We are a small steel fabricator that builds warehouse trucks in low numbers and sells them through dealers. Our dealers are losing orders to driverless fleets, so we need a self-driving forklift truck of our own.

1. Carry 1,600 kg at a 600 mm load centre. Raise the forks' upper face to 4,945 mm. Set loads down 640 mm ahead of the position in which they are carried. Supply is 48 V.
2. Handle four-way pallets 1,100 x 1,100 x 150 mm, from the floor and from racking.
3. Turn with a pallet in a 3.4 m aisle, including 200 mm of clearance. Pass doors 3.0 m high. Be no wider than 1.5 m.
4. Raise the forks by the first 1,400 mm without the truck growing taller.
5. Correct a pallet's sideways position by 50 mm each way.
6. With full load, travel at 1.8 m/s and lift at 0.25 m/s on level indoor concrete.
7. Hold every load and position when power fails.
8. Run without a driver to ISO 3691-4 and stop for a person on any side.
9. Let a seated driver take over. Protect the driver from a 45 kg case falling 1.5 m.
10. Weigh no more than 4,000 kg without load, for customers' upper floors.
11. Work an eight-hour shift on one charge. One person must be able to get at the top of the battery without a crane.
12. Dealers must be able to order wearing parts from catalogues and fit them with ordinary workshop tools.
13. We plan 120 trucks a year. That won't repay hardened press or moulding tools, and we have one assembly bay with one crane.

# The design

Positions are in mm: x runs from the load axle toward the drive end, and z is height above the floor.

**What the aisle and the rack demand**

The load weighs 15.7 kN. At full reach its centre lies 855 ahead of the load axle, a moment of 1,600 x 0.855 = 1,368 kg m. Laden, the truck is about 5,100 kg. These two figures and the 3.4 m aisle set the layout.

**1. Carry the pallet over the legs**

- A counterbalanced truck has its load ahead of the front axle. With the fork face 400 ahead, the pallet's corner swings at 1,598. With our rear swing of 1,886 and 200 clearance it needs 3,684, so it loses.
- A straddle truck needs its legs outside the pallet. Two legs of 200 and a pallet of 1,100 already fill 1,500, with no clearance.
- A reach truck draws the pallet back over its legs. The corner then swings at 918, and the aisle is 1,886 + 918 + 200 = 3,004.

The whole mast moves. A scissor at the forks would ride up with the load, and each of its kilograms would count twice at the main rams. At full reach an upright pallet against the forks stands 35 ahead of the leg noses. Tilting 2 degrees forward uses about 30 of that.

**2. Three nested frames, and forks that rise first**

A two-frame mast needs 2,450 of stroke and about 730 of overlap, so it would stand about 3,290 high. Three frames close to 2,490.

- A centre ram of 65 bore lifts the forks 1,600 through 2:1 chains.
- Two rear rams then lift the middle frame 1,650, and chains raise the inner frame by twice that.

Pressure sets the order. With estimated masses of 235 kg at the forks, 225 kg for the inner frame and 270 kg for the middle one:

- Centre ram: 2 x 1,835 x 9.81 / 3,318 = 10.9 MPa.
- Rear rams: (2 x 2,060 + 270) x 9.81 = 43 kN, over 3,181 mm2 = 13.5 MPa.

At 16 MPa the rear rams give 50.9 kN. Their rods are 45 thick and stand 2,250 above the upper guiding tie at full lift. Pinned at both ends, one buckles at 9.87 x 210,000 x 201,300 / 2,250² = 82 kN, against 21.5 kN of load. The pistons are drilled through and have no seal, so the rod's section does the lifting and the oil flow is 28.6 l/min for 0.3 m/s.

**3. Reach, tilt and shift by cylinder**

- *Reach.* The carriage runs on two pairs of rollers, 545 apart, inside channel legs. The load alone puts 15.7 x 1,345 / 545 = 39 kN on the front pair. With 23 kN on the rear pair, rolling friction at 3% is about 2 kN, and the 45-bore cylinder draws back with 10 kN.
- *Tilt.* The mast hangs in two spherical bearings, because welded posts won't line up exactly. Two cylinders act 795 below. Raised and leaning forward, the load asks 15.7 x 1,060 / (2 x 795) = 10.5 kN of each, and each gives 25 kN.
- *Shift.* The fork frame slides 60 each way on acetal strips. Greased slides need an estimated 12 to 14 kN, and the cylinder gives 17.6 kN.

Hoses reach the carriage in an energy chain that lies on its side.

**4. One wheel drives and steers**

A 6.4 kW motor and a 17.96:1 gearbox give 520 N m and 2.0 m/s at a 343 wheel. Rolling resistance at 2% asks 1.0 kN x 0.1715 m = 172 N m. The motor stays still while the gearbox turns beneath it, so steering twists no cable. Turning on the spot needs about 0.6 x 22,000 x 0.114 / 4 = 380 N m. That is above the steering's rated 310 and below its peak of 760, so it is for short moves only. Without a brake on the steering, a truck that loses power on the move could swerve. A spring-applied one of 4 N m on the steering motor holds 4 x 25.83 x 117 / 20 = 604 N m at the wheel, more than the 380 that turn it.

Each load wheel has two 6308 bearings on a 40 axle. Even with all 5,100 kg on the load axle, 25 kN x 39 / 6,283 mm3 gives 155 MPa in S355. The sharp shoulder there and the weld to the leg must still be worked out for fatigue.

**5. The battery is ballast, and the truck pulls it out**

Twenty-four cells weigh 864 kg and stand at x = 1,011. They give 873 kg m against the load's 1,368, or 1,624 with the mast raised and leaning forward. Whether the chassis and drive end give the rest, and balance the mast too, isn't worked out yet. For service, two latches join the battery tray to the mast carriage, which draws it 320 forward from under the console. No crane is needed.

**6. Eyes all round**

Two scanners in the leg noses, two behind the load wheels and one at the rear watch every side, with contact edges on the flanks and the rear. The navigation laser stands on a roof box, above the lowered mast and the lamps. The driver sits sideways under a welded guard.

**Making, at 120 a year**

- Frames, legs and guard: S355 plate, laser- or plasma-cut, with sawn sections, welded. Milling is kept to seats, rebates, notches and reliefs.
- Covers and boxes: mild steel, cut and folded or rolled.
- Rods: C45 ground bar, hard-chromed. Glands and pistons: turned iron.
- Wheel centres: sand-cast iron, turned.
- Console lid: thermoformed ABS. Oil tank: rotationally moulded HDPE. Both use simple tools.
- Bought: motors, gearbox, pump, valves, mast rollers, chains, forks, seals, bearings, scanners, controllers.

**Assembly and service**

1. Weld the chassis; fit load wheels, switchgear, bumper and reach cylinder.
2. Build the drive unit on the bench, lower it in and bolt it. Add tank, pump and valves.
3. Roll in the carriage, then fit the battery tray. The rear rams would block the tray later.
4. Nest the mast, crane it on, bolt its pivot blocks and pin the cylinders.
5. Hang the fork frame, forks and backrest.
6. Fit covers, seat, battery, console, guard and roof box.
7. Fill, bleed, grease, set the chains and calibrate.

The 48 V fuses lie behind a door with four screws. The drive wheel comes off from below, with the truck jacked up.

**Check against the brief**

1. 45 + 1,600 + 2 x 1,650 = 4,945 lift, 640 reach, 48 V: met. 1,600 kg: within the cylinders' force; strength and stability at full reach are to be worked out, then tested.
2. Pallet: met with the mast upright, 35 ahead of the noses. Tilted fully forward, about 5 is left; roller play and bending must be set against it, and the noses shortened if they use it up.
3. Aisle 3,004, height 2,726, width 1,344 over the bumper: met.
4. Free lift 1,600: met. The order of lifting in cold oil is to be tested.
5. Side shift 60 each way: met with greased slides. Dry slides can stall the cylinder, so a greasing interval must be settled before release.
6. 2.0 m/s and 0.3 m/s: met on rated figures. Lifting at 0.25 m/s takes 15 MPa x 23.9 l/min = 6.0 kW, before losses in pump and valves, of the pump motor's 9.
7. Holding: load-holding valves and spring-applied brakes on the traction and steering motors are fitted; to be tested.
8. ISO 3691-4: to be tested. Stopping for a person: not shown. The brake's 6.3 kN takes 1.6 m from 2.0 m/s, and the leg scanners see 2.4 m past a carried pallet; response time and measuring error must be added.
9. Seat and controls: met. Falling case: to be tested.
10. Mass about 3,500 kg: met as an estimate, to be weighed.
11. Shift: 80% of 29.8 kWh allows 3 kW on average; the truck's draw is to be calculated, then tested. Battery access: met while the battery can still drive the reach; a flat one must be charged first.
12. Wearing parts: met for seals, ball bearings and chains. Missed for the wheel treads, which are cast on our own rims, the slide strips, which we cut ourselves, and the mast and reach rollers, whose studs are welded on. The fork frame is 407 high to ISO 2328 class 2, but the back of its lip is square where the standard slopes by 20 degrees, so replacement forks must be gauged. Before release, wheels, slide strips and all these rollers must become catalogue parts that ordinary workshop tools can change, and the lip must be milled to the 20 degrees. Still to be worked out are wheels that suit the axles and the gearbox's flange, ready-made slides that suit the bracket's bars, and a screwed seat for the rollers, for which the 5 between the rails leaves no room. The lip's section must be settled too: over its height of 13 the slope changes its thickness by 4.7, and the forks' hooks must match. The model has none of these changes yet: it still has our own wheels and slide strips, the welded-on roller studs and the square lip.
13. Tooling: met. No piece needs a hardened press or moulding tool. The one bay must turn out ten trucks a month; its hours are still to be planned.

Two more weak spots are mine. The front reach rollers press hard on their tracks, whose wear is to be tested. First the contact pressure, with the mast's weight added to the 39 kN, must decide the tracks' steel. The carriage's latch plates pass the nose covers by 4 and the tray stops by 5, so those welds need a jig.

design.py (build123d, millimetres) builds the pieces and their assembly, and ends with product, the parts list, where each made piece names the folder of its shop programs. Its other words: bodies: what moves as one, the first standing still; joins: how the copies of a body hold; joints: a tree, each at 0 in the pose drawn; stops: copies that meet at the end of a range; loops: pins that close a linkage; couples: gears, screws, belts and cables; rolls: how it runs on the floor; cables: drawn only; order: each copy with the way it comes from, and how far; show: about six seconds of the product at work; along: threaded on before the wire is fixed; carries: the load of its use; yearly: how many are made in a year; spec: the ratings, loads, sizes and flows of such a product; drives: what moves each axis; tools: tool points with their payload. Part 1 of 7:

FILE: design.py
"""Driverless moving-mast reach truck: 1,600 kg at 600 mm, lift 4,945, reach 640, 48 V.

x runs from the fork tips to the drive end, with 0 at the load axle. The driver sits sideways and faces -y, the near side.
Plates are sketched at their stations on the truck; round pieces and bought units stand on their own z axis.
"""

import math
from functools import cache

from build123d import *


UP, DOWN, AHEAD, REAR, NEAR, FAR = (0, 0, 1), (0, 0, -1), (-1, 0, 0), (1, 0, 0), (0, -1, 0), (0, 1, 0)
SIDES = (-1, 1)  # near, far: the order of every pair of copies
CUT = Mode.SUBTRACT
CLEARANCE = {3: 3.4, 4: 4.5, 5: 5.5, 6: 6.6, 8: 9, 10: 11, 12: 13.5, 16: 17.5}  # ISO 273, medium


def corners(dx, dy, x=0, y=0):
    return [(x + i * dx, y + j * dy) for i in SIDES for j in SIDES]


def ring(pitch_d, count, start=0):
    return [(pitch_d / 2 * math.cos(a), pitch_d / 2 * math.sin(a)) for a in (math.radians(start + 360 * k / count) for k in range(count))]


def paired(*points):
    """Each (x, y) on the near and on the far side."""
    return [(x, s * y) for x, y in points for s in SIDES]


# ---- Axes
WHEELBASE = 1442
REACH = 640  # a pallet hard against the forks, tilted fully forward, goes down 8 ahead of the noses
TILT_FORWARD, TILT_BACK = 2, 4
MAIN_STROKE, FREE_STROKE = 1650, 800  # of the rams; the forks rise twice as far
SHIFT = 60  # each way
DRIVE_RATIO, HELICAL_RATIO = 17.96, 78 / 22

# ---- Rolled section of legs and mast, and its rollers
RAIL_D, RAIL_W, RAIL_T, RAIL_GAP = 130, 55, 20, 5
ROLLER_D, ROLLER_W, ROLLER_HUB_D, ROLLER_OFF, SIDE_ROLLER_D, STUB_SPIGOT, STUB_L = 88.8, 30, 60, 7, 26, 20, 10

# ---- Lower chassis
GROUND, DECK, HALF_W, APEX = 70, 260, 640, 1750
CORNER_R, REAR_R, REAR_ANGLE = 150, 1900, 15  # the drive end in plan: two corners and one wide arc
NOSE_X, NOSE_SEAM, NOSE_R, NOSE_Y, NOSE_T, SLIT = -220, 400, 50, 440, 3, (140, 165)
TRACK_Z, LEG_Y, LEG_T, LEG_X0, LEG_X1, CHANNEL_X0 = 155, 495, 25, -140, 1560, -140
LEG_OUT, LEG_MID = LEG_Y + LEG_T, LEG_Y + LEG_T / 2
BULK_X, BULK_T, BULK_HALF, BULK_TOP = 1190, 12, 618, 1172
BAY_X = BULK_X + BULK_T
BASE_T, SKIRT_T, RIM_T, RIM_W, SWING_R = 15, 6, 6, 50, 215
BASE_Z = GROUND + BASE_T
SKIRT_Z = GROUND + 5
NOSE_SCREWS = [(x, LEG_MID) for x in (-70, 220, 360)]
TOE_H, PRONG_H = 20, 24  # steel under and ahead of each leg scanner's optic
SCANNER_H, SCANNER_Z, SCANNER_BRACKET_T, SCANNER_BRACKET_SCREWS = 107, 244, 6, [(x, LEG_MID) for x in (-126, -102)]
FLANK_X, FLANK_Y, FLANK_Z, FLANK_GUARD_T, FLANK_GUARD_W = 330, 598, 147, 5, 80  # the flank scanners look out under the skirts, 55 above the floor
LOAD_WHEEL_D, LOAD_WHEEL_W, LOAD_WHEEL_Y, WHEEL_RIM_D, BOND = 330, 100, 527, 280, 0.04
AXLE_Z, AXLE_D, AXLE_SPIGOT, AXLE_COLLAR, BEARING_OD, BEARING_W, BEARING_GAP = LOAD_WHEEL_D / 2, 40, 45, 18, 90, 23, 30  # two 6308
AXLE_STACK = AXLE_COLLAR + 2 * BEARING_W + BEARING_GAP
ARCH_R, ARCH_ANGLE, ARCH_Y = 173, 50, LOAD_WHEEL_Y - 4
SIDE_EDGE_X, SIDE_EDGE_Z, EDGE_T = (410, 1440), 93, 25
SKIRT_X0 = NOSE_SEAM + 2
SIDE_EDGE_SCREWS = [(SKIRT_X0 + BULK_X) / 2 + k * 320 for k in (-1, 0, 1)] + [1380]
BUMPER_PLAN = dict(half=647, apex=1861, corner=200, rear=1200, angle=22)
BUMPER_X0, BUMPER_Z0, BUMPER_Z1, BUMPER_T, BUMPER_DECK_T = 1450, 62, 124, 6, 8
BUMPER_BOLTS, BUMPER_EDGE_SCREWS = paired((1690, 120), (1610, 450)), (-16, -6, 6, 16)  # the edge's screws in degrees along the arc
PADS, PAD_D, PAD_CLEAR = paired((1385, 560)), 70, 20  # they catch the drive end after 2 degrees of roll

# ---- Drive and steering
DRIVE_WHEEL_D, DRIVE_WHEEL_W, WHEEL_WEB, WHEEL_DISH, WHEEL_PILOT = 343, 114, 24, 226, 70
DRIVE_Z = DRIVE_WHEEL_D / 2
WHEEL_BOLTS = ring(106, 6)
WEB_Y, WEB_T, WEB_X1, LEDGE_W, LEDGE_T = 235, 15, 1670, 50, 25
DRIVE_PLATE_Z, DRIVE_PLATE_T, DRIVE_PLATE_HALF, SLEW_SEAT = 497, 30, 265, 3
MOTOR_Z = DRIVE_PLATE_Z + DRIVE_PLATE_T
DRIVE_BOLTS = paired((1255, 240), (1400, 240), (1640, 240))
SLEW_OD, SLEW_RACE, SLEW_ID, SLEW_H, SLEW_OUTER_BOLTS, SLEW_INNER_BOLTS = 320, 262, 200, 35, ring(292, 6, 30), ring(228, 8)
SLEW_SEAT_D = SLEW_OD + 0.03  # H7: centres the slewing bearing under the motor
MODULE, RING_TEETH, PINION_TEETH, BACKLASH = 3, 117, 20, 0.2
RING_Z, RING_H, RING_BORE, PINION_H = 430, 30, SLEW_ID, 36
GEARBOX_PILOT_H = RING_H + 15  # one pilot centres the gearbox and the ring gear in the slewing bearing
MESH = MODULE * (RING_TEETH + PINION_TEETH) / 2
STEER_ANGLE, ENCODER_ANGLE = 60, -60  # the ring gear has a gap there when the wheel runs straight
SNOUT_D, STEER_SHAFT_D, KEY_W, KEY_L, STEER_BOLTS = 70, 22, 6, 28, ring(126, 4, 45)
KEYWAY_TO = STEER_SHAFT_D / 2 + 2.8  # DIN 6885
ENCODER_SHAFT_D, ENCODER_PINION_H, ENCODER_PINION_Z, ENCODER_SCREWS = 10, 20, 435, ring(96, 2, 90)
ENCODER_KEY, ENCODER_KEY_SUNK, ENCODER_KEYWAY_TO, ENCODER_WASHER_T = (3, 16), 1.8, ENCODER_SHAFT_D / 2 + 1.4, 1.25  # DIN 6885
COUNTER_Y = 100
MOTOR_D, MOTOR_H, MOTOR_PILOT, MOTOR_FLANGE_T, MOTOR_BOLTS = 200, 270, 160, 18, ring(232, 4, 45)
BRAKE_H, BRAKE_SCREWS = 55, ring(132, 3, 90)

# ---- Upper body
CHEEK_INSET, PANEL_T = 16, 3
CHEEK_EDGE = [(1625, DECK), (1660, 1190)]  # the slanted rear edge, seen from the side
CHEEK_TOP = [(1662, 1240, 90), (1560, 1318, 90), (1445, 1312, 150), (1212, 1164)]
CHEEK_SCREWS, CHEEK_LUG = [(592, z) for z in (420, 740, 1060)], (1540, 602)
FUSE_WINDOW, FUSE_DOOR = (1332, 860, 200, 460, 15), (228, 516, 12)  # in the far cheek
FUSE_DOOR_SCREWS = corners(75, 244, *FUSE_WINDOW[:2])
POST_X, POST_W, POST_T = 1460, 60, 5
TOP_RAIL_Z, TOP_RAIL_T, TOP_RAIL_Y, TOP_RAIL_X1 = 1100, 15, (500, 602), 1600
FLOOR_Z, FLOOR_T, MAT_T, FLOOR_Y, STEP_SEAM = 620, 6, 6, -215, 395
TOE_Y, TOE_T, TOE_X, BACK_BOARD_T = LEG_OUT + POST_W, 4, (1213, 1615), 6  # the footwell is 320 long
BULK_WINDOW, RAIL_WINDOW, BOARD_WINDOW = (542, 1145, 52, 26, 10), (1255, 543, 66, 38, 10), (1257, 854, 66, 44, 10)  # ways of the power leads
SEAT_PLATE_Z, SEAT_PLATE_T, WING_Y, WING_R = 903, 6, -260, 50
DOOR_Y, HOOD_Y = -184, -174  # the gap between the step door and the motor hood
SHORT_STANCHIONS, TALL_STANCHIONS, STANCHION_W, STANCHION_T = (-460, -240), (-120, 460), 40, 12
KICK_SCREWS, DOOR_SCREWS, HOOD_SCREWS = (290, 365), (430, 585), (300, 580, 860)
FLOOR_LEDGE, SEAT_LEDGE, LEDGE_BAR = (-510, -270), (-250, 270), 25
FLOOR_SCREWS_Y, SEAT_PLATE_SCREWS_Y, WING_SCREWS_Z = (-480, -300), (-220, 240), (680, 850)
SEAT_AT, SEAT_SCREWS, SEAT_LEAD = (1485, 40), corners(170, 200), (1360, -110)
PEDAL_AT, PEDAL_SCREWS = [(1360, -500), (1545, -500)], corners(38, 45)[::3]
SHELF_X0, SHELF_X1, SHELF_HALF, SHELF_T, SHELF_TOP, SHELF_RELIEF = 927, 1245, 553, 4, 1240, 10
SHELF_HANGER, DASH_WALL = (5, 50), (-345, 1283)  # the rear wall rises under the dash
DUCT_WINDOW, WALL_WINDOW, DASH_LEAD = (1217, 395, 22, 134, 6), (502, 1210, 70, 20, 6), (-440, 1255)  # ways of the leads out of the console
SHELF_Z = BULK_TOP + SHELF_T
SHELF_SCREWS = [(y, 1140) for y in range(-440, 251, 230)]
LID_PLAN, LID_Z0, LID_Z1, LID_T, LID_DRAFT = (917, 1252, 1420, 563, -365), 1232, 1295, 3, 5
LID_SPACERS, DASH_SPACER = paired((965, 450), (1165, 510)) + [(965, 120), (1155, -40)], (1345, -535)
WHEEL_AT, WHEEL_SCREWS, JOYSTICK_AT, JOYSTICK_SCREWS = (1316, -456), ring(64, 3, 90), (1100, -40), corners(28, 28)[::3]
KEY_SWITCH_AT, LID_VENTS, LID_VENT_D, HEAD_HOLE = (1080, -450), [(x, y) for x in (945, 1215) for y in range(-320, 321, 80)], 8, 12
COLUMN_T, COLUMN_Y, COLUMN_X, COLUMN_HOLE = 8, -512, (1270, 1380), 44  # the steering wheel's bracket
FAN_X, FAN_Z, FAN_SCREWS = 1560, 770, corners(52.4, 52.4)[::3]
DUCT_Y, DUCT_DEPTH, DUCT_Z = (325, 465), 42, (890, 1168)

# ---- Battery: 24 cells 4 PzS 620, DIN 43531 layout
BATTERY_X0, BATTERY_Z0, BATTERY_Z1, BATTERY_WALL, BATTERY_END = 838, 325, 1110, 6, 12
CELL_X, CELL_Y, CELL_H = 83, 198, 700
BATTERY_L, BATTERY_HALF = 4 * CELL_X + 2 + 2 * BATTERY_WALL, 3 * CELL_Y + 1
BATTERY_MID = BATTERY_X0 + BATTERY_L / 2
TRAY_T, TRAY_PLAY, BEARER, BEARER_T, TRAY_EAR_X, TRAY_SCREW_Z = 5, 4, 60, 4, BATTERY_X0 - 28, 336
TRAY_FLARE_Z, TRAY_FLARE_L, TRAY_FLARE_ANGLE, TRAY_SLOT = 352, 27, 20, (138, 14, 333)
TRAY_HALF = BATTERY_HALF + BATTERY_END + TRAY_PLAY + TRAY_T
TRAY_SCREWS, LIFTING_HOLES = [(BATTERY_MID + s * 140, TRAY_SCREW_Z) for s in SIDES], [(BATTERY_MID + s * 95, 1075) for s in SIDES]
MONITOR_AT, MONITOR_SCREWS, LEVEL_LAMP_Z = (BATTERY_MID + 10, 886), [(0, -55), (0, 55)], 1000
POLE_Y, POLE_H = 55, 22
MONITOR_LEAD_Z, MONITOR_LEAD_D = 1042, 14
DRAW_OUT, TRAY_GUIDE_T, TRAY_GUIDE_H, TRAY_STOP = 330, 10, 25, (8, 35, 60)  # drawn out, the battery stands 63 clear of the console
LATCH_EYE, LATCH_THREAD, LATCH_PIN, LATCH_BOSS, LATCH_Z, LATCH_T = (790, 464), 30, 20, (50, 25, 52), 241, 12  # boss: width, height at the latch and at the bearer

# ---- Overhead guard and what it carries
ROOF_PLAN = dict(half=580, apex=1730, corner=90)
ROOF_X0, ROOF_Z0, ROOF_Z1, ROOF_BAND_T, ROOF_PLATE_T, ROOF_JOINT = 1000, 2050, 2134, 8, 6, 1150
ROOF_TOP, ROOF_IN = ROOF_Z1 + ROOF_PLATE_T, ROOF_PLAN["half"] - ROOF_BAND_T
ROOF_BARS, ROOF_BAR = (1190, 1296, 1510), (8, 60)
FOOT_X0, FOOT_T, FAR_POST_T = 1300, 12, 20
GUARD_Z = TOP_RAIL_Z + TOP_RAIL_T + FOOT_T
GUARD_BOLTS = [(x, sum(TOP_RAIL_Y) / 2 + s * 37) for x in (1405, 1515) for s in SIDES]
HANDLE_X, HANDLE_D, HANDLE_T, HANDLE_Z, HANDLE_R, HANDLE_TAIL = 1556, 28, 3, 1510, 70, 150
LAMP_AT, LAMP_SCREWS = paired((1064, 508)), ring(52, 2)
ZONE_LAMP_X, ZONE_LAMP_Z, ZONE_LAMP_SCREWS = (1145, 1300), 2065, [(-38, 8), (38, 8)]
BOX_X, BOX_L, BOX_HALF, BOX_H, BOX_FOOT = 1451, 292, 400, 360, 32
BOX_SCREWS, BOX_ENTRY = corners(110, BOX_HALF + 19), (1370, -150)
SOUNDER_Z, BOX_BUTTON_Z, SOUNDER_SCREWS = 160, 287, ring(124, 2)
PEDESTAL_X, PEDESTAL_L, PEDESTAL_HALF, PEDESTAL_H = -80, 120, 75, 110
PEDESTAL_SCREWS, LASER_SCREWS, ANTENNAS = corners(40, PEDESTAL_HALF + 19), corners(40, 40)[::3], paired((80, 300))
CASE_AT, CASE_L, CASE_HALF, CASE_H, CASE_SEAM, CASE_ENTRY = (1105, -320, 1453), 254, 200, 371, 345, (0, 90)
DOOR_FLANGE, DOOR_SCREW_IN = 32, 20
HANGER_AT, HANGER_TUBE, HANGER_FLANGE_T, HANGER_SCREWS = (1110, -400), (80, 40, 3), 6, corners(52, 30)
HANGER_SOCKET = (90, 50, 180, 5)
MIRROR_AT, MIRROR_SCREWS = (1250, -260), ring(44, 2, 90)
SHELF_BUTTON, CASE_BUTTON_Z, RESET_X = (985, 1211), 75, 1050  # the far stop button
SELECTOR_Z, SELECTOR_SCREWS, POST_LEAD = 1565, [(0, -42), (0, 42)], (16, 30)  # its lead runs down inside the post
PANEL_HOLE = 22.5  # IEC 60947-5-1 push buttons

# ---- Reach carriage
CARRIAGE_T, CARRIAGE_Y1 = 40, LEG_Y - RAIL_W - RAIL_GAP
CARRIAGE_Y0, CARRIAGE_X0, CARRIAGE_X1, ARM_TOP = CARRIAGE_Y1 - CARRIAGE_T, 545, 1170, 240
CARRIAGE_ROLLERS, CARRIAGE_FLOOR_X, POST_BACK, WALL_X, WALL_T = (585, 1130), 740, 820, 802, 15
PIVOT_X, PIVOT_Z, PIVOT_D, BLOCK_L, BLOCK_H, PIVOT_BOLT_X, PIVOT_PLATE_T = 685, 940, 50, 140, 100, 54, 25
PIVOT_OD, PIVOT_SPHERE, PIVOT_INNER_W, PIVOT_OUTER_W, PIVOT_SEAT = 75, 66, 35, 28, 32  # ISO 12240-1, GE 50 ES: it aligns itself by 6 degrees
PIVOT_MID, PIVOT_OPENING = PIVOT_SEAT - PIVOT_OUTER_W / 2, PIVOT_SPHERE + 2
SIDE_CLAMPS = [(PIVOT_X + 30, z) for z in (500, 820)]  # holes that hold a carriage side on the mill
PIN_Z, LUG_H, LUG_T, PIN_D, PIN_PLAY = PIVOT_Z - 795, 60, 15, 20, 0.8
STOP_L, STOP_T, STOP_SCREWS = 40, 25, (-18, 18)
STOP_X = CARRIAGE_ROLLERS[0] - REACH - ROLLER_D / 2 - STOP_L / 2
LEG_LEADS = [(s * 462, 240) for s in SIDES]
BUFFER_AT = (CARRIAGE_Y0 + CARRIAGE_T / 2, 200)
SUPPORT_X, SUPPORT_T, SUPPORT_SCREWS = (850, 1010), 6, paired((875, CARRIAGE_Y0 + 20), (985, CARRIAGE_Y0 + 20))

# ---- Energy chain from the chassis to the carriage, lying on its side
LOOP_R, LOOP_OUTSIDE, LOOP_INSIDE, LOOP_Z, RIBBON_Y = 63, (32, 100), (25, 88), 93, -131
LOOP_ENDS = [(1140, RIBBON_Y), (1045, RIBBON_Y + 2 * LOOP_R)]  # its fixed and its moving pin
LOOP_BEND_X = LOOP_ENDS[1][0] - REACH / 2 - 15  # where the bend begins: at full reach 15 of the moving run are left
LOOP_END_L, LOOP_FOOT_T, LOOP_SCREWS = 42, 6, [(-11, 26), (11, 26)]
LANES = {"lead": 103, "shift a": 114.5, "shift b": 129.5, "tilt a": 144.5, "tilt b": 159.5, "lift": 176.5}  # heights in the chain
GUIDE_R, GUIDE_T = 50, 5
GUIDE_AT = (1105, LOOP_ENDS[1][1] + GUIDE_R + 9)
HOSE_WINDOW = (RIBBON_Y, 146, 36, 98, 10)
TROUGH_Y, TROUGH_TOP, TROUGH_T, GLIDE_Y = (RIBBON_Y - 26, RIBBON_Y + 42), 125, 4, (RIBBON_Y + 47, RIBBON_Y + 145)

# ---- Mast: three nested frames of one section
MAST_X, MAST_Z0, MAST_Z1, OUTER_Y = 610, 110, 2490, 365
MIDDLE_Y, INNER_Y, BRACKET_Y = (OUTER_Y - k * (RAIL_W + RAIL_GAP) for k in (1, 2, 3))
RAIL_BACK, MAST_ROLLERS = MAST_X + RAIL_D / 2, (175, 725)
TIE_T, MIDDLE_TIE_T, HEAD_T, HEAVY_TIE_T, INNER_FOOT_T, TIE_BAR = 25, 30, 40, 40, 50, (20, 60)  # the heavy ties carry rams or chain anchors
HEAD_TIE_T, HEAD_TIE_HALF = 50, 450  # the rear chains pull 10.2 kN each on it: 85 MPa beside the rams, 120 where it meets the rails
OUTER_FOOT_Z, OUTER_TIES_Z, MIDDLE_FOOT_Z, MIDDLE_TIE_Z, INNER_TOP_Z = PIN_Z + LUG_H, (1230, 1850), 285, 1400, 2440
OUTER_FOOT_TOP, OUTER_HEAD_TOP, INNER_FOOT_TOP, INNER_TIE_TOP = OUTER_FOOT_Z + HEAVY_TIE_T, 2195, 375, 1125
HEAD_Z, HEAD_X1, HEAD_HALF = MAST_Z1 - HEAD_T, 850, 375
TIE_BACK, GUSSET_Y, GUSSET_T, GUSSET_L, GUSSET_H = HEAD_X1 + 15, 280, 20, 85, 190
SCREEN_T, SCREEN_HALF, SCREEN_R, SCREEN_SCREW_Y, SCREEN_HOLE = 5, 390, 20, 190, 8  # the holes let the sheet grow with heat
SCREEN_Z = OUTER_TIES_Z[0] - 10
SCREEN_H = OUTER_HEAD_TOP - SCREEN_Z
SCREEN_SCREWS = [(s * SCREEN_SCREW_Y, z - SCREEN_Z) for z in (*(z + TIE_T / 2 for z in OUTER_TIES_Z), OUTER_HEAD_TOP - HEAD_TIE_T / 2) for s in SIDES]
RAM_X, RAM_Y, FREE_RAM_X = 717, 331, 628
NECK_CLEAR, MIDDLE_FOOT_HALF = 6, MIDDLE_Y - 12  # the middle frame's ties pass the rear rams' necks
FOOT_BAR, FOOT_RELIEF_W = (TIE_BAR[0] + RAIL_GAP, TIE_BAR[1]), RAIL_W + 2 * RAIL_GAP  # the middle foot tie is relieved behind each inner rail
FOOT_RELIEFS = [MIDDLE_FOOT_HALF + s * (INNER_Y - RAIL_W / 2) - FOOT_RELIEF_W / 2 for s in SIDES]  # where each begins, from the tie's near end
CHAIN_H, CHAIN_W, TAKE_UP, ADJUSTER_L = 18, 31, 60, 135  # ISO 4347 LH1244: pitch 19.05, so a tread of 95 and 32.5 between the flanges at least
SHEAVE_R, SHEAVE_D, SHEAVE_BORE, SHEAVE_BUSH_OD, CHAIN_SHEAVE_W, HOSE_SHEAVE_W, HOSE_GROOVES = 58, 124, 30, 34, 40, 40, (11.5, 30)
SHEAVE_X, SHEAVE_Z, CHAIN_Y, FREE_CHAIN_Y, SHEAVE_GAP = 776, HEAD_Z - 72, 200, 75, 0.3  # the head, 5 over the chain, keeps it on
KEEPER_Z, KEEPER_W, KEEPER_T = SHEAVE_R + CHAIN_H / 2 + 4, 50, 8
SHEAVE_PACK = CHAIN_SHEAVE_W + HOSE_SHEAVE_W + 3 * SHEAVE_GAP
CROSSHEAD_D, CROSSHEAD_SEAT, CROSSHEAD_SOCKET, CROSSHEAD_SPOT, HOSE_HOLE, HOSE_D, LIFT_HOSE_D = 70, 22, 45.25, (28, 28), 38, 13, 16
HOSE_OFF = [CHAIN_SHEAVE_W / 2 + SHEAVE_GAP + g for g in HOSE_GROOVES]  # of each hose from its chain
CLIP_X, CLIP_Z, HOSE_LUG_T, HOSE_LUG_EDGE = 700, (570, 600), 5, (7, 15)  # clips hold the hoses under the head's sheaves, at the inner frame's foot
CLIP_W, CLIP_BAND, CLIP_LINING, CLIP_TAB, CLIP_HOLE, CLIP_SQUEEZE, LEAD_D = 12, 0.8, 1.5, 8, 5.3, 0.4, 6  # DIN 3016-1 with a rubber profile, which is drawn free

# ---- Lift bracket, side shifter and forks
FORK_X, FORK_Z, FORK_L, FORK_W, FORK_T, FORK_Y, FORK_LOW = 385, 545, 1070, 100, 40, 280, 5
FRAME_H, LIP_T, LIP_H, LIP_EDGE, FRAME_DROP, NOTCH_W, NOTCH_R = 407, 16, 13, 1.5, 76, 16, 3  # ISO 2328 class 2A
FRAME_X, FRAME_T, FRAME_BAR_H, FRAME_HALF, FRAME_END_T, FRAME_END_W = FORK_X + FORK_T, 30, 100, 360, 25, 100
FRAME_END_Y, FRAME_LEAD = FRAME_HALF - FRAME_END_W / 2, (-30, -80)
FRAME_Z = FORK_Z + FRAME_DROP + FRAME_H / 2
LIFTED = FORK_Z - FORK_LOW
NOTCHES, BACKREST_BOLT_Z, FORK_SENSOR_X, FORK_SENSOR_SCREWS = (-FORK_Y, -200, 0, 200, FORK_Y), 150, -880, [(-15, 0), (15, 0)]
FORK_SENSOR_Y, REBATE_DEPTH, REBATE_TOP, REBATE_R, LEAD_GROOVE = 27.5, 13, 35, 8, (6, 5)  # sensor and lead lie inside the blade
REBATE_X, HEEL_R, GROOVE_END = FORK_SENSOR_X + 36, 20, -80
SLIDE_PLAY, SLIDE_T, SLIDE_LIP, SLIDE_L, SLIDE_SCREWS, SLIDE_SINK = 0.2, 6, 25, 440, (-200, 0, 200), 14
BAR_T, BAR_H, BAR_HALF, BAR_OUT = 35, 75, 240, 130
BAR_X = FRAME_X + FRAME_T + SLIDE_PLAY + SLIDE_T
HOOK_Y, HOOK_W, HOOK_L, HOOK_H, HOOK_LIP, HOOK_BOLTS = 110, 80, 70, 50, 30, (-20, 20)
HOOK_Z, HOOK_THROAT = BAR_OUT + SLIDE_T + SLIDE_PLAY, BAR_T + 2 * (SLIDE_T + SLIDE_PLAY)
GREASE_D, GREASE_X, GREASE_Z = 4, HOOK_THROAT - 3, BAR_OUT - 10  # ways from the nipples to the slides
BRACKET_T, BRACKET_ROLLERS, ANCHOR_PLATE_Z = 25, (705, 1155), 730
RECESS_L, RECESS_R = 40, 20  # behind each bar, where the hooks pass over the bracket's sides
TOP_STOP_Z = BRACKET_ROLLERS[1] + 2 * FREE_STROKE - LIFTED + ROLLER_D / 2 + STOP_L / 2
BACKREST_X, BACKREST_W, BACKREST_T, BACKREST_TOP, BACKREST_BAR_Z, SLATS, SLAT = 400, 60, 10, 1420, 1130, (-250, -125, 0, 125, 250), (40, 8)
CAMERA_DROP, CAMERA_SCREWS = 150, [(-55, 0), (55, 0)]
PALLET, PALLET_H, PALLET_DECK, LOAD_H = 1100, 150, 25, 850

# ---- Cylinders: (bore, rod, gland thread, groove of the rod seal), 5 mm wall
SMALL, SLIM, LARGE, BARREL_T, NECK_T = (45, 35, 52, 43), (45, 25, 52, 31), (65, 45, 72, 53), 5, 9.5
PLUNGER = (55, 45, 62, 53)  # the rear rams: oil stands on both sides of the piston, so the rod's own section lifts
ROD_SEAT, SCREW_SEAT, SCREW_SEAL_T = 3, 22, 1.5
LEAD_IN, NECK_RELIEF, NECK_CONE = (2, 0.5), 2, 5  # a rod's tip, along and across; the neck is wider than the bore, so that the piston seal passes the port untouched
SPIGOT, PISTON_H, NECK_H, GLAND_NOSE, GLAND_TOP, ROD_OUT = 8, 40, 65, 5, 77, 5
EYE_Z, FOOT_H, ROD_END_L, BASE_PORT_Z, NECK_PORT_Z = 62, 65, 40, -25, 17
GLAND_THREAD, NECK_THREAD_Z, ROD_SEAL_Z = (43, 60), 46, (48, 56)
WIPER_Z, WIPER_H, WIPER_GROOVE, WIPER_LAND = (70, 75), 8, 8, 5.5  # ISO 6195 type A: the groove is 8 wider than the rod, and the land outside it 5.5
PISTON_SEALS = {SMALL[0]: (35, 16.4, 42.5, 4), LARGE[0]: (49, 20.5, 62, 4.2)}  # by bore: diameter and width of the groove, and of the step for a guide ring on each side of it
GUIDE_RING_D, GUIDE_RING_W, GUIDE_RING_Z = 52, 9.7, 25  # the groove in a rear ram's piston, for a ring of guide strip 9.5 x 1.5
OIL_STEP_L, OIL_WAY_D, OIL_WAYS, CROSS_WAY_D, CROSS_WAY_L, CROSS_WAY_Z = 20, 5, ring(38, 2), 6, 11, 12  # the oil's ways under that ring
LIP_SQUEEZE, RING_SQUEEZE = 0.7, 1.8  # on the diameter: seals are drawn free; a piston seal's solid ring is squeezed by 13 to 20% of its section
BASE_GAP, ROD_END_GAP = 58, 22  # between the lugs
REACH_Y, REACH_PIN_X, REACH_STROKE = 345, 1655, REACH + 4
TILT_Y, TILT_PIN_X, TILT_STROKE, TILT_OUT = 250, 740, 86, 29
SHIFT_X, SHIFT_PIN_Y = FRAME_X + FRAME_END_T + LUG_H, BRACKET_Y - BRACKET_T - LUG_H


def barrel_length(stroke):
    return stroke + SPIGOT + PISTON_H - GLAND_NOSE


def rod_length(stroke):
    return barrel_length(stroke) + GLAND_TOP + ROD_OUT - SPIGOT - PISTON_H


def pin_to_pin(stroke, out):
    return EYE_Z + SPIGOT + PISTON_H + rod_length(stroke) + ROD_END_L + out


RAM_Z, FREE_RAM_Z = OUTER_FOOT_TOP + FOOT_H, INNER_FOOT_TOP + FOOT_H
RAM_ROD_L = HEAD_Z - RAM_Z - SPIGOT - PISTON_H
FREE_ROD_L = rod_length(FREE_STROKE) + 15
CROSSHEAD_Z = FREE_RAM_Z + SPIGOT + PISTON_H + FREE_ROD_L + LIFTED / 2 + CROSSHEAD_SEAT
REACH_ROD_X = REACH_PIN_X - pin_to_pin(REACH_STROKE, 2)
TILT_BASE_X = TILT_PIN_X + pin_to_pin(TILT_STROKE, TILT_OUT)
SHIFT_ROD_Y = SHIFT_PIN_Y - pin_to_pin(2 * SHIFT, SHIFT)

# ---- Hydraulic supply
OIL_SHELF_Z, OIL_SHELF_T, OIL_SHELF_X1, OIL_SHELF_Y1 = 330, 8, 1640, 512
PUMP_AT, MOUNT_H, MOUNTS, PUMP_SCREWS, PUMP_FLANGE_T = (1535, 385), 30, corners(75, 75), corners(48, 30), 12
TANK_L, TANK_W, TANK_H, TANK_T, TANK_R, WAIST, WAISTS = 225, 210, 440, 5, 28, 5, (120, 260)
TANK_AT = (BAY_X + TANK_L / 2, PUMP_AT[1])
FILTER_AT, FILLER_AT, OUTLET_AT, STRAP_Z = (18, -45), (33, 55), (0, 0), OIL_SHELF_Z + WAISTS[1]
FILTER_HOLE, FILLER_HOLE, OUTLET_HOLE, TANK_SEAL = 56, 36, 46, 3.5
HATCH_AT, HATCH_D = (TANK_AT[0] + FILLER_AT[0], TANK_AT[1] + FILLER_AT[1]), 100  # over the filler, behind the seat
VALVE_SECTIONS, VALVE_PORTS = (-80, -40, 0, 40, 80), (45, 75)  # shift, tilt, lift, reach, inlet


# ---------------------------------------------------------------- placing


def aim(at, way, x=None):
    """A place whose z axis points that way."""
    return Plane(at, x_dir=x, z_dir=way).location


def flat(z):
    return Pos(0, 0, z)


def lengthwise(y):
    """For a plate sketched in (x, z), whose thickness runs from y toward the near side."""
    return Plane.XZ.offset(-y).location


def across(x):
    """For a plate sketched in (y, z), whose thickness runs from x toward the drive end."""
    return Plane.YZ.offset(x).location


def both_sides(y, thickness):
    return [lengthwise(-y), lengthwise(y + thickness)]


def outward(x, y, z, turn=REAR):
    return [aim((x, s * y, z), (0, s, 0), turn) for s in SIDES]


def on(places, pattern, z=0):
    """The places of a hole pattern on a unit, at that height above its foot."""
    return [place * Pos(x, y, z) for place in (places if isinstance(places, list) else [places]) for x, y in pattern]


def under(places, pattern, z=0):
    return [place * Rot(180, 0, 0) for place in on(places, pattern, z)]


def seen(places, axes="XY"):
    """Where places fall in a plate's sketch."""
    return [tuple(getattr(p.position, a) for a in axes) for p in places]


def on_bulkhead(y, z):
    return aim((BAY_X, y, z), REAR, FAR)


def on_back_board(x, z, turn=UP):
    """A place in the switchgear bay, behind the far cheek."""
    return aim((x, LEG_OUT, z), FAR, turn)


def on_arc(bearing, inset, z, apex=APEX, rear=REAR_R, **_):
    """A place on the wide arc of the drive end, looking outward."""
    way = (math.cos(math.radians(bearing)), math.sin(math.radians(bearing)), 0)
    return aim((apex - rear + (rear - inset) * way[0], (rear - inset) * way[1], z), way, UP)


def on_panel(y, z, inset=CHEEK_INSET):
    return on_arc(math.degrees(math.asin(y / REAR_R)), inset, z)


def stanchions(ys):
    inset = CHEEK_INSET + PANEL_T + 0.2 + STANCHION_T / 2
    return [Pos(APEX - REAR_R, 0, DECK) * Rot(0, 0, math.degrees(math.asin(y / REAR_R))) * Pos(REAR_R - inset, 0, 0) for y in ys]


def beside_drive(angle):
    return Pos(WHEELBASE, 0, MOTOR_Z) * Rot(0, 0, angle) * Pos(MESH, 0, 0)


# ---- Where the bought units sit, and their screws
DRIVE_AXIS, STEER_AT, ENCODER_AT = Pos(WHEELBASE, 0, 0), beside_drive(STEER_ANGLE), beside_drive(ENCODER_ANGLE)
INVERTER_AT, INVERTER_SCREWS = [on_bulkhead(y, 690) for y in (-100, 130)], corners(88, 103)
VALVE_AT, VALVE_SCREWS = on_bulkhead(-390, 490), corners(112, 35)
PLUG_AT, PLUG_SCREWS = aim((1075, -420, BULK_TOP), DOWN, AHEAD), [(-52, 0), (52, 0)]
FUSE_AT, CHARGE_FUSE_AT, FUSE_SCREWS = on_back_board(1345, 1020), on_back_board(1345, 700), [(0, -55), (0, 55)]
BRANCH_FUSES_AT, BRANCH_FUSE_SCREWS = on_back_board(1310, 940, AHEAD), [(0, -44), (0, 44)]
CONTACTOR_AT, CONTACTOR_SCREWS, MINUS_POST_AT = on_back_board(1365, 850), [(0, -52), (0, 52)], on_back_board(1240, 960)
IMU_AT, IMU_SCREWS = Pos(985, -300, SHELF_Z), [(-30, 0), (30, 0)]
CONVERTER_AT, CONVERTER_SCREWS = Pos(992, 0, SHELF_Z), corners(35, 78)[::3]
CONTROLLER_AT, CONTROLLER_SCREWS = Pos(992, 250, SHELF_Z), corners(45, 88)[::3]
BOARD_L, BOARD_W, BOARD_T, BOARD_R, BOARD_HOLE, BOARD_SCREWS, BOARD_SPACER = 80, 130, 1.6, 2, 3.2, corners(35, 60), 10
BOARD_PLUGS = [(x, y) for x in (-24, 24) for y in (-39, -13, 13, 39)]
INLET_PEG_D, INLET_PEGS = 3, [(-3, -8), (-3, 8)]  # locating pegs of the supply board's Mega-Fit inlet, from its middle
SUPPLY_BOARD_AT, VALVE_BOARD_AT = Pos(1130, 110, SHELF_Z), Pos(1130, 255, SHELF_Z)
CASE = Pos(*CASE_AT)
COMPUTER_AT, COMPUTER_SCREWS = CASE * Pos(0, -80, PANEL_T), corners(70, 88)[::3]
SAFETY_AT, SAFETY_SCREWS, SAFETY_H = Pos(1095, -250, SHELF_Z), corners(45, 103)[::3], 56
SAFETY_PLUGS = [(x, y) for y in range(-80, 81, 20) for x in (-30, 30)]
DISPLAY_AT, DISPLAY_SCREWS = CASE * aim((0, CASE_HALF, 230), FAR, AHEAD), corners(50, 50)[::3]  # VESA 100
ROOF_BOX = Pos(BOX_X, 0, ROOF_TOP)
ROUTER_AT, ROUTER_SCREWS = Pos(1440, 130, ROOF_TOP), [(0, -72), (0, 72)]
ZONE_LAMPS = [aim((x, -ROOF_PLAN["half"], ZONE_LAMP_Z), NEAR, REAR) for x in ZONE_LAMP_X]
LEG_SCANNER_AT, LEG_SCANNER_SCREWS = [aim((-176, s * 480, SCANNER_Z), DOWN, REAR) for s in SIDES], [(0, -20), (0, 20)]
FLANK_SCANNER_AT = [aim((FLANK_X, s * FLANK_Y, FLANK_Z), DOWN, REAR) for s in SIDES]
BATTERY_SWITCH_AT, BATTERY_SWITCH_L = on_bulkhead(253, 660), 60  # its face lies flush in the bulkhead, 6 from the battery's wall
REAR_SCANNER_AT, REAR_SCANNER_SCREWS, REAR_LEAD_Z = Pos(1803, 0, GROUND), [(0, -62), (0, 62)], 115
CHARGER_AT, CHARGER_SCREWS = aim((1340, HALF_W, 185), FAR, AHEAD), [(-85, 0), (85, 0)]
WIRE_AT = [aim((1350, -415, BASE_Z), UP, FAR), aim((825, 0, OUTER_HEAD_TOP), UP, FAR), aim((RAIL_BACK, 40, INNER_TOP_Z), AHEAD, FAR)]
WIRE_SCREWS = [(-46, 0), (46, 0)]
TILT_SENSOR_AT = aim((825, 112, OUTER_HEAD_TOP), UP, FAR)
SHIFT_SENSOR_AT, SHIFT_SENSOR_H = aim((FRAME_X + FRAME_END_T, FRAME_END_Y, FRAME_Z), REAR, UP), 32
FAN_AT = aim((FAN_X, WING_Y + PANEL_T, FAN_Z), FAR, REAR)
RISER_AT, RISER_X = (782, 160), 765  # where the hoses rise through the outer foot tie, and on behind the mast
LOOP_BRACKETS = [Pos(x + LOOP_END_L / 2 - 10, y, LOOP_Z) * Rot(0, 0, turn) for (x, y), turn in zip(LOOP_ENDS, (0, 180))]
LOWERING_AT, LOWERING_SCREWS = aim((RISER_X, 75, OUTER_FOOT_TOP), UP, FAR), [(-28, 0), (28, 0)]
FLOOR_SCREWS = [(BAY_X + LEDGE_BAR / 2, y) for y in FLOOR_SCREWS_Y] + seen(stanchions(SHORT_STANCHIONS))
SEAT_PLATE_SCREWS = [(BAY_X + LEDGE_BAR / 2, y) for y in SEAT_PLATE_SCREWS_Y] + seen(stanchions(TALL_STANCHIONS))
STRAP_SCREWS = [(TANK_AT[1] + s * (TANK_W / 2 + 17), STRAP_Z) for s in SIDES]
WING_SCREWS = [(WING_Y + 20, z) for z in WING_SCREWS_Z]
SWITCHGEAR_SCREWS = on([FUSE_AT, CHARGE_FUSE_AT], FUSE_SCREWS) + on(CONTACTOR_AT, CONTACTOR_SCREWS)
UNIT_SCREWS = on(CONVERTER_AT, CONVERTER_SCREWS) + on(CONTROLLER_AT, CONTROLLER_SCREWS) + on(IMU_AT, IMU_SCREWS) + on(SAFETY_AT, SAFETY_SCREWS)
CASE_UNIT_SCREWS = on(COMPUTER_AT, COMPUTER_SCREWS)


# ---------------------------------------------------------------- features


def outline(*points, mode=Mode.ADD):
    """A closed outline in the open sketch; a corner is (x, y) or (x, y, radius)."""
    face = Face(Wire.make_polygon([(x, y, 0) for x, y, *_ in points]))
    for x, y, *radius in points:
        if radius and radius[0]:
            face = face.fillet_2d(radius[0], [face.vertices().sort_by_distance((x, y, 0))[0]])
    add(face, mode=mode)


def symmetric(*points, mode=Mode.ADD):
    """An outline from its far half, mirrored about y = 0."""
    outline(*points, *[(x, -y, *r) for x, y, *r in reversed(points) if y], mode=mode)


def rect(x0, x1, y0, y1, r=0, mode=Mode.ADD):
    outline((x0, y0, r), (x1, y0, r), (x1, y1, r), (x0, y1, r), mode=mode)


def holes(d, points):
    with Locations(*points):
        Circle(d / 2, mode=CUT)


def window(x, y, w, h, r):
    with Locations((x, y)):
        RectangleRounded(w, h, r, mode=CUT)


def folded(t, r, *points):
    """The section of a bent sheet. The points trace one face, and the metal lies to their left; a corner may name its own inner radius."""
    path = [Vector(x, y) for x, y, *_ in points]
    lefts = [Vector(0, 0, 1).cross((b - a).normalized()) for a, b in zip(path, path[1:])]
    traced, other = [], []
    for point, here, a, b in zip(points, path, lefts[:1] + lefts, lefts + lefts[-1:]):
        turn, inner = a.cross(b).Z, (point[2:] or (r,))[0]
        there = here + (a + b) * (t / (1 + a.dot(b)))
        radii = (inner + t, inner) if turn > 1e-6 else (inner, inner + t) if turn < -1e-6 else (0, 0)
        traced.append((here.X, here.Y, radii[0]))
        other.append((there.X, there.Y, radii[1]))
    outline(*traced, *reversed(other))


def plan(inset, x0, half=HALF_W, apex=APEX, corner=CORNER_R, rear=REAR_R, angle=REAR_ANGLE):
    """The drive end from above, so far inside its outer face: from x0 on the near side round to x0 on the far side."""
    w, a = half - inset, math.radians(angle)
    tip = apex - rear + (rear - inset) / math.cos(a)
    x = tip - w * math.tan(a)
    return [(x0, -w), (x, -w, corner - inset), (tip, 0, rear - inset), (x, w, corner - inset), (x0, w)]


def profile(*points):
    """The half section of a round piece; a corner is (diameter, z) or (diameter, z, chamfer)."""
    rim = []
    for k, (d, z, *chamfer_size) in enumerate(points):
        here = Vector(d / 2, z)
        ways = [(Vector(n[0] / 2, n[1]) - here).normalized() for n in (points[k - 1], points[(k + 1) % len(points)])]
        rim += [here + way * chamfer_size[0] for way in ways] if chamfer_size else [here]
    with BuildSketch(Plane.XZ) as half:
        Polygon(*[(p.X, p.Y) for p in rim], align=None)
    return half.sketch


def block(x0, x1, y0, y1, z0, z1, r=0, mode=Mode.ADD):
    """A box in the open part, with its upright edges rounded."""
    box = Solid.make_box(x1 - x0, y1 - y0, z1 - z0, Plane((x0, y0, z0)))
    add(box.fillet(r, box.edges().filter_by(Axis.Z)) if r else box, mode=mode)


def peg(d, length, way, *starts, mode=Mode.ADD):
    with Locations(*[Plane(start, z_dir=way) for start in starts]):
        Cylinder(d / 2, length, align=(Align.CENTER, Align.CENTER, Align.MIN), mode=mode)


def drill(d, depth, way, *starts):
    peg(d, depth, way, *starts, mode=CUT)


def drill_into(d, depth, places):
    """A hole under each screw's place."""
    with Locations(*places):
        Cylinder(d / 2, 2 * depth, mode=CUT)


def at_height(z, points):
    return [(x, y, z) for x, y in points]


def gear_outline(teeth):
    """Involute teeth of 20 degrees in the open sketch, with a tooth on +x."""
    pitch, angle = MODULE * teeth / 2, math.radians(20)
    base, tip, root = pitch * math.cos(angle), pitch + MODULE, pitch - 1.25 * MODULE
    involute = lambda r: math.tan(a := math.acos(min(1, base / r))) - a
    half = lambda r: (math.pi * MODULE - BACKLASH) / (4 * pitch) + involute(pitch) - involute(r)
    point = lambda r, a: Vector(r * math.cos(a), r * math.sin(a))
    radii, edges = [max(base, root) + (tip - max(base, root)) * k / 4 for k in range(5)], []
    for middle in (2 * math.pi * k / teeth for k in range(teeth)):
        rising, falling = ([point(r, middle + s * half(r)) for r in radii] for s in SIDES)
        foot, heel = (point(root, middle + s * half(root)) for s in SIDES)
        edges += [Edge.make_spline(rising), Edge.make_three_point_arc(rising[-1], point(tip, middle), falling[-1]), Edge.make_spline(falling[::-1])]
        edges += [Edge.make_line(foot, rising[0]), Edge.make_line(falling[0], heel)] if base > root else []
        edges.append(Edge.make_three_point_arc(heel, point(root, middle + math.pi / teeth), point(root, middle + 2 * math.pi / teeth - half(root))))
    add(Face(Wire(edges)))

def skin(body, keep, thickness):
    """A curved panel: what lies inside keep of the body's upright faces, as a sheet with square-cut edges."""
    cuts = [face.intersect(keep) for face in body.faces().filter_by(Axis.Z, reverse=True)]
    faces = [f for cut in cuts if cut for found in (cut if isinstance(cut, list) else [cut]) for f in found.faces()]
    return Solid.thicken(Shell(faces), -thickness)


def bar(w, h, length, wall=0):
    """Sawn flat bar or box section, standing on z = 0."""
    with BuildPart() as p:
        with BuildSketch():
            if wall:
                RectangleRounded(w, h, 1.6 * wall)
                RectangleRounded(w - 2 * wall, h - 2 * wall, 0.6 * wall, mode=CUT)
            else:
                Rectangle(w, h)
        extrude(amount=length)
    return p.part


def channel(length, w=RAIL_D, h=RAIL_W, wall=RAIL_T):
    """Sawn channel with its back on y = 0, open toward +y."""
    with BuildPart() as p:
        with BuildSketch():
            rect(-w / 2, w / 2, 0, h)
            rect(wall - w / 2, w / 2 - wall, wall, h, mode=CUT)
        extrude(amount=length)
    return p.part


def sleeve(bore, outside, length, edge=0.5):
    with BuildPart() as p:
        revolve(profile((bore, 0, edge), (outside, 0, edge), (outside, length, edge), (bore, length, edge)))
    return p.part


# ---------------------------------------------------------------- chassis


def make_leg_plate():
    """Its prong stands over the toe, and the step at its nose seats the scanner's bracket."""
    sole, step = TRACK_Z - RAIL_D / 2, SCANNER_BRACKET_SCREWS[-1][0] + 14
    with BuildPart() as p:
        with BuildSketch():
            outline((LEG_X0, sole), (LEG_X0 + sole - SKIRT_Z, SKIRT_Z), (BULK_X, SKIRT_Z), (BULK_X, BASE_Z), (LEG_X1, BASE_Z), (LEG_X1, DECK),
                    (NOSE_SEAM, DECK), (NOSE_SEAM, DECK - NOSE_T), (step + 6, DECK - NOSE_T), (step, SCANNER_Z), (LEG_X0, SCANNER_Z),
                    (LEG_X0, sole + TOE_H + PRONG_H, 5), (NOSE_X, sole + TOE_H + PRONG_H, 5), (NOSE_X, sole + TOE_H), (LEG_X0, sole + TOE_H))
            holes(AXLE_SPIGOT, [(0, AXLE_Z)])
        extrude(amount=LEG_T)
        drill(8, 20, NEAR, *[(x, DECK - NOSE_T, LEG_T / 2) for x, _ in NOSE_SCREWS])
        drill(6, 14, NEAR, *[(x, SCANNER_Z, LEG_T / 2) for x, _ in SCANNER_BRACKET_SCREWS])
        drill(12, 28, NEAR, (TRAY_EAR_X, DECK, LEG_T / 2))
    return p.part


def make_leg_toe():
    """Runs on from the channel's lower flange, so that a pallet on the floor meets it 14 before the scanner."""
    return bar(LEG_X0 - NOSE_X, TOE_H, LEG_OUT - NOSE_Y)


def make_scanner_bracket():
    with BuildPart() as p:
        with BuildSketch():
            rect(NOSE_X + 12, SCANNER_BRACKET_SCREWS[-1][0] + 12, NOSE_Y + 8, LEG_OUT, 8)
            holes(CLEARANCE[6], SCANNER_BRACKET_SCREWS)
            holes(CLEARANCE[5], seen(on(LEG_SCANNER_AT[1], LEG_SCANNER_SCREWS)))
        extrude(amount=SCANNER_BRACKET_T)
    return p.part


def make_flank_guard():
    """Welded to a leg plate behind the load wheel: the scanner hangs from its top, and its bottom is a skid under the optic."""
    t, edge = FLANK_GUARD_T, FLANK_Y + 34
    low, top = FLANK_Z - SCANNER_H - 2 * t, FLANK_Z + t
    with BuildPart() as p:
        with BuildSketch(Plane.YZ):
            folded(t, 6, (edge, top), (LEG_OUT, top), (LEG_OUT, low), (edge, low))
        extrude(amount=FLANK_GUARD_W / 2, both=True)
        drill(CLEARANCE[5], t, DOWN, *[(x, FLANK_Y + y, top) for x, y in LEG_SCANNER_SCREWS])
    return p.part


def make_leg_channel():
    with BuildPart() as p:
        add(channel(BULK_X - CHANNEL_X0))
        drill(10, RAIL_T, FAR, *[(x, 0, STOP_X - CHANNEL_X0) for x in STOP_SCREWS])
    return p.part


def make_track_stop():
    """Screwed into a channel, where a roller ends its run."""
    with BuildPart() as p:
        Box(70, STOP_L, STOP_T, align=(Align.CENTER, Align.CENTER, Align.MIN))
        drill(CLEARANCE[10], STOP_T, UP, *[(x, 0, 0) for x in STOP_SCREWS])
    return p.part


def make_stub_axle():
    """Seats two 6308 bearings; it ends short of them, so that the end washer clamps their inner rings."""
    end = AXLE_STACK - 0.5
    with BuildPart() as p:
        revolve(profile((0, 1 - LEG_T), (AXLE_SPIGOT - 0.1, 1 - LEG_T, 1), (AXLE_SPIGOT - 0.1, 0), (54, 0), (54, AXLE_COLLAR, 1),
                        (AXLE_D + 0.01, AXLE_COLLAR), (AXLE_D + 0.01, end, 1), (0, end)))
        drill(12, 32, DOWN, (0, 0, end))
    return p.part


def make_base_plate():
    with BuildPart() as p:
        with BuildSketch():
            outline(*plan(SKIRT_T, BULK_X))
            holes(2 * SWING_R, [(WHEELBASE, 0)])
            holes(10, BUMPER_BOLTS)
            holes(CLEARANCE[12], PADS)
            holes(6, seen(on(WIRE_AT[0], WIRE_SCREWS)))
        extrude(amount=BASE_T)
    return p.part


def make_stabiliser_pad():
    with BuildPart() as p:
        peg(PAD_D, GROUND - PAD_CLEAR, DOWN, (0, 0, 0))
        drill(12, 32, DOWN, (0, 0, 0))
    return p.part


def make_bulkhead():
    with BuildPart() as p:
        with BuildSketch():
            outline((-LEG_Y, BASE_Z), (LEG_Y, BASE_Z), (LEG_Y, DECK), (BULK_HALF, DECK), (BULK_HALF, BULK_TOP, 10), (-BULK_HALF, BULK_TOP, 10), (-BULK_HALF, DECK), (-LEG_Y, DECK))
            rect(REACH_Y - 42, REACH_Y + 42, 102, 235, 20, mode=CUT)
            window(*HOSE_WINDOW)
            window(*BULK_WINDOW)
            for s in SIDES:
                rect(s * (LEG_Y - TRAY_GUIDE_T - 3), s * LEG_Y, DECK - TRAY_GUIDE_H - 3, DECK, mode=CUT)  # holds the battery tray's tongue down
            holes(20, LEG_LEADS + [(WIRE_AT[0].position.Y, BASE_Z + 40)])
            holes(CLEARANCE[6], [(s * y, z) for y, z in CHEEK_SCREWS for s in SIDES])
            holes(8, [(s * BUFFER_AT[0], BUFFER_AT[1]) for s in SIDES] + SHELF_SCREWS + seen(on(VALVE_AT, VALVE_SCREWS), "YZ"))
            holes(30, seen([BATTERY_SWITCH_AT], "YZ"))
            holes(6, STRAP_SCREWS + WING_SCREWS + seen(on(INVERTER_AT, INVERTER_SCREWS), "YZ"))
        extrude(amount=BULK_T)
    return p.part


def make_rear_skirt():
    with BuildPart() as p:
        with BuildSketch():
            outline(*plan(0, BULK_X))
            outline(*plan(SKIRT_T, BULK_X), mode=CUT)
        extrude(amount=DECK - GROUND)
        drill_into(6, SKIRT_T + 1, [flat(-GROUND) * at for at in outward(SIDE_EDGE_SCREWS[-1], HALF_W, SIDE_EDGE_Z) + on(CHARGER_AT, CHARGER_SCREWS)])
        drill_into(44, SKIRT_T + 1, [flat(-GROUND) * CHARGER_AT])
        drill_into(20, SKIRT_T + 1, [on_arc(0, 0, REAR_LEAD_Z - GROUND)])  # leads of the rear scanner and the bumper
    return p.part


def make_deck_rim():
    with BuildPart() as p:
        with BuildSketch():
            outline(*plan(SKIRT_T, BULK_X))
            outline(*plan(SKIRT_T + RIM_W, BULK_X), mode=CUT)
            holes(6, paired(CHEEK_LUG))
            window(REACH_PIN_X - 10, REACH_Y + 56, 56, 40, 8)  # pliers reach the clip of the reach cylinder's pin
        extrude(amount=RIM_T)
    return p.part


def make_side_skirt():
    with BuildPart() as p:
        with BuildSketch():
            folded(SKIRT_T, 8, (HALF_W, SKIRT_Z), (HALF_W, DECK), (LEG_OUT, DECK))
        extrude(amount=BULK_X - SKIRT_X0)
        drill(6, SKIRT_T, AHEAD, *[(HALF_W, SIDE_EDGE_Z, x - SKIRT_X0) for x in SIDE_EDGE_SCREWS[:-1]])
    return p.part


def make_far_nose_wall():
    """The scanner looks out under the wrapped front and through the slit."""
    with BuildPart() as p:
        with BuildSketch(Plane.XY.offset(SKIRT_Z)):
            folded(NOSE_T, NOSE_R, (NOSE_SEAM - 1, HALF_W), (NOSE_X, HALF_W), (NOSE_X, NOSE_Y))
        extrude(amount=DECK - NOSE_T - SKIRT_Z)
        with BuildSketch(Plane.XZ):
            outline((NOSE_X - 1, SKIRT_Z), (-110, SKIRT_Z), (-165, 110), (-165, SLIT[0]), (30, SLIT[0], 10), (30, SLIT[1], 10), (NOSE_X - 1, SLIT[1]))
        extrude(amount=-HALF_W - 1, mode=CUT)
    return p.part


def make_near_nose_wall():
    with BuildPart() as p:
        mirror(make_far_nose_wall(), about=Plane.XZ)
    return p.part


def make_nose_top():
    gap = ARCH_R - 29
    with BuildPart() as p:
        with BuildSketch():
            outline((NOSE_SEAM - 1, NOSE_Y), (NOSE_SEAM - 1, HALF_W), (gap, HALF_W), (gap, ARCH_Y, 3), (-gap, ARCH_Y, 3), (-gap, HALF_W),
                    (NOSE_X, HALF_W, NOSE_R + NOSE_T), (NOSE_X, NOSE_Y))
            holes(CLEARANCE[8], NOSE_SCREWS)
        extrude(amount=NOSE_T)
    return p.part


def make_wheel_arch():
    crown, foot = ARCH_R / math.cos(math.radians(ARCH_ANGLE)), DECK - AXLE_Z
    knee = (crown - foot) / math.tan(math.radians(ARCH_ANGLE))
    with BuildPart() as p:
        with BuildSketch():
            folded(NOSE_T, 4, (-knee - 24, foot), (-knee, foot), (0, crown, ARCH_R), (knee, foot), (knee + 24, foot))
        extrude(amount=HALF_W - ARCH_Y)
    return p.part


def make_drive_web():
    top = DRIVE_PLATE_Z - LEDGE_T
    with BuildPart() as p:
        with BuildSketch():
            outline((BAY_X, top), (BAY_X, 400), (1310, 400, 30), (1310, BASE_Z), (WEB_X1, BASE_Z), (WEB_X1, top))
            rect(1400, 1580, 150, 280, 40, mode=CUT)
            window(WEB_X1, PIN_Z, 2 * (WEB_X1 - REACH_PIN_X + 22), 44, 15)  # the reach cylinder's pin is drawn through here
        extrude(amount=WEB_T)
    return p.part


def make_drive_ledge():
    with BuildPart() as p:
        add(bar(LEDGE_W, LEDGE_T, WEB_X1 - BAY_X))
        drill(12, LEDGE_T, FAR, *[(0, -LEDGE_T / 2, x - BAY_X) for x, _ in DRIVE_BOLTS[::2]])
    return p.part


def make_oil_shelf():
    """Carries the tank and the pump set, between the far web and the far leg."""
    x, y = PUMP_AT
    with BuildPart() as p:
        with BuildSketch(Plane.YZ.offset(BAY_X)):
            folded(OIL_SHELF_T, 15, (OIL_SHELF_Y1, DECK), (OIL_SHELF_Y1, OIL_SHELF_Z), (WEB_Y + WEB_T, OIL_SHELF_Z))
        extrude(amount=OIL_SHELF_X1 - BAY_X)
        with BuildSketch(Plane.XY.offset(OIL_SHELF_Z)):
            rect(x - 68, x + 68, y - 53, y + 53, 12)
            rect(x - 40, x + 40, y - 70, y, 12)
            rect(TANK_AT[0] - 35, TANK_AT[0] + 55, TANK_AT[1] - 35, TANK_AT[1] + 35, 30)
            with Locations(*[(x + i, y + j) for i, j in MOUNTS]):
                Circle(4)
        extrude(amount=-OIL_SHELF_T, mode=CUT)
    return p.part


def make_lower_post():
    return bar(POST_W, POST_W, TOP_RAIL_Z - BASE_Z, POST_T)
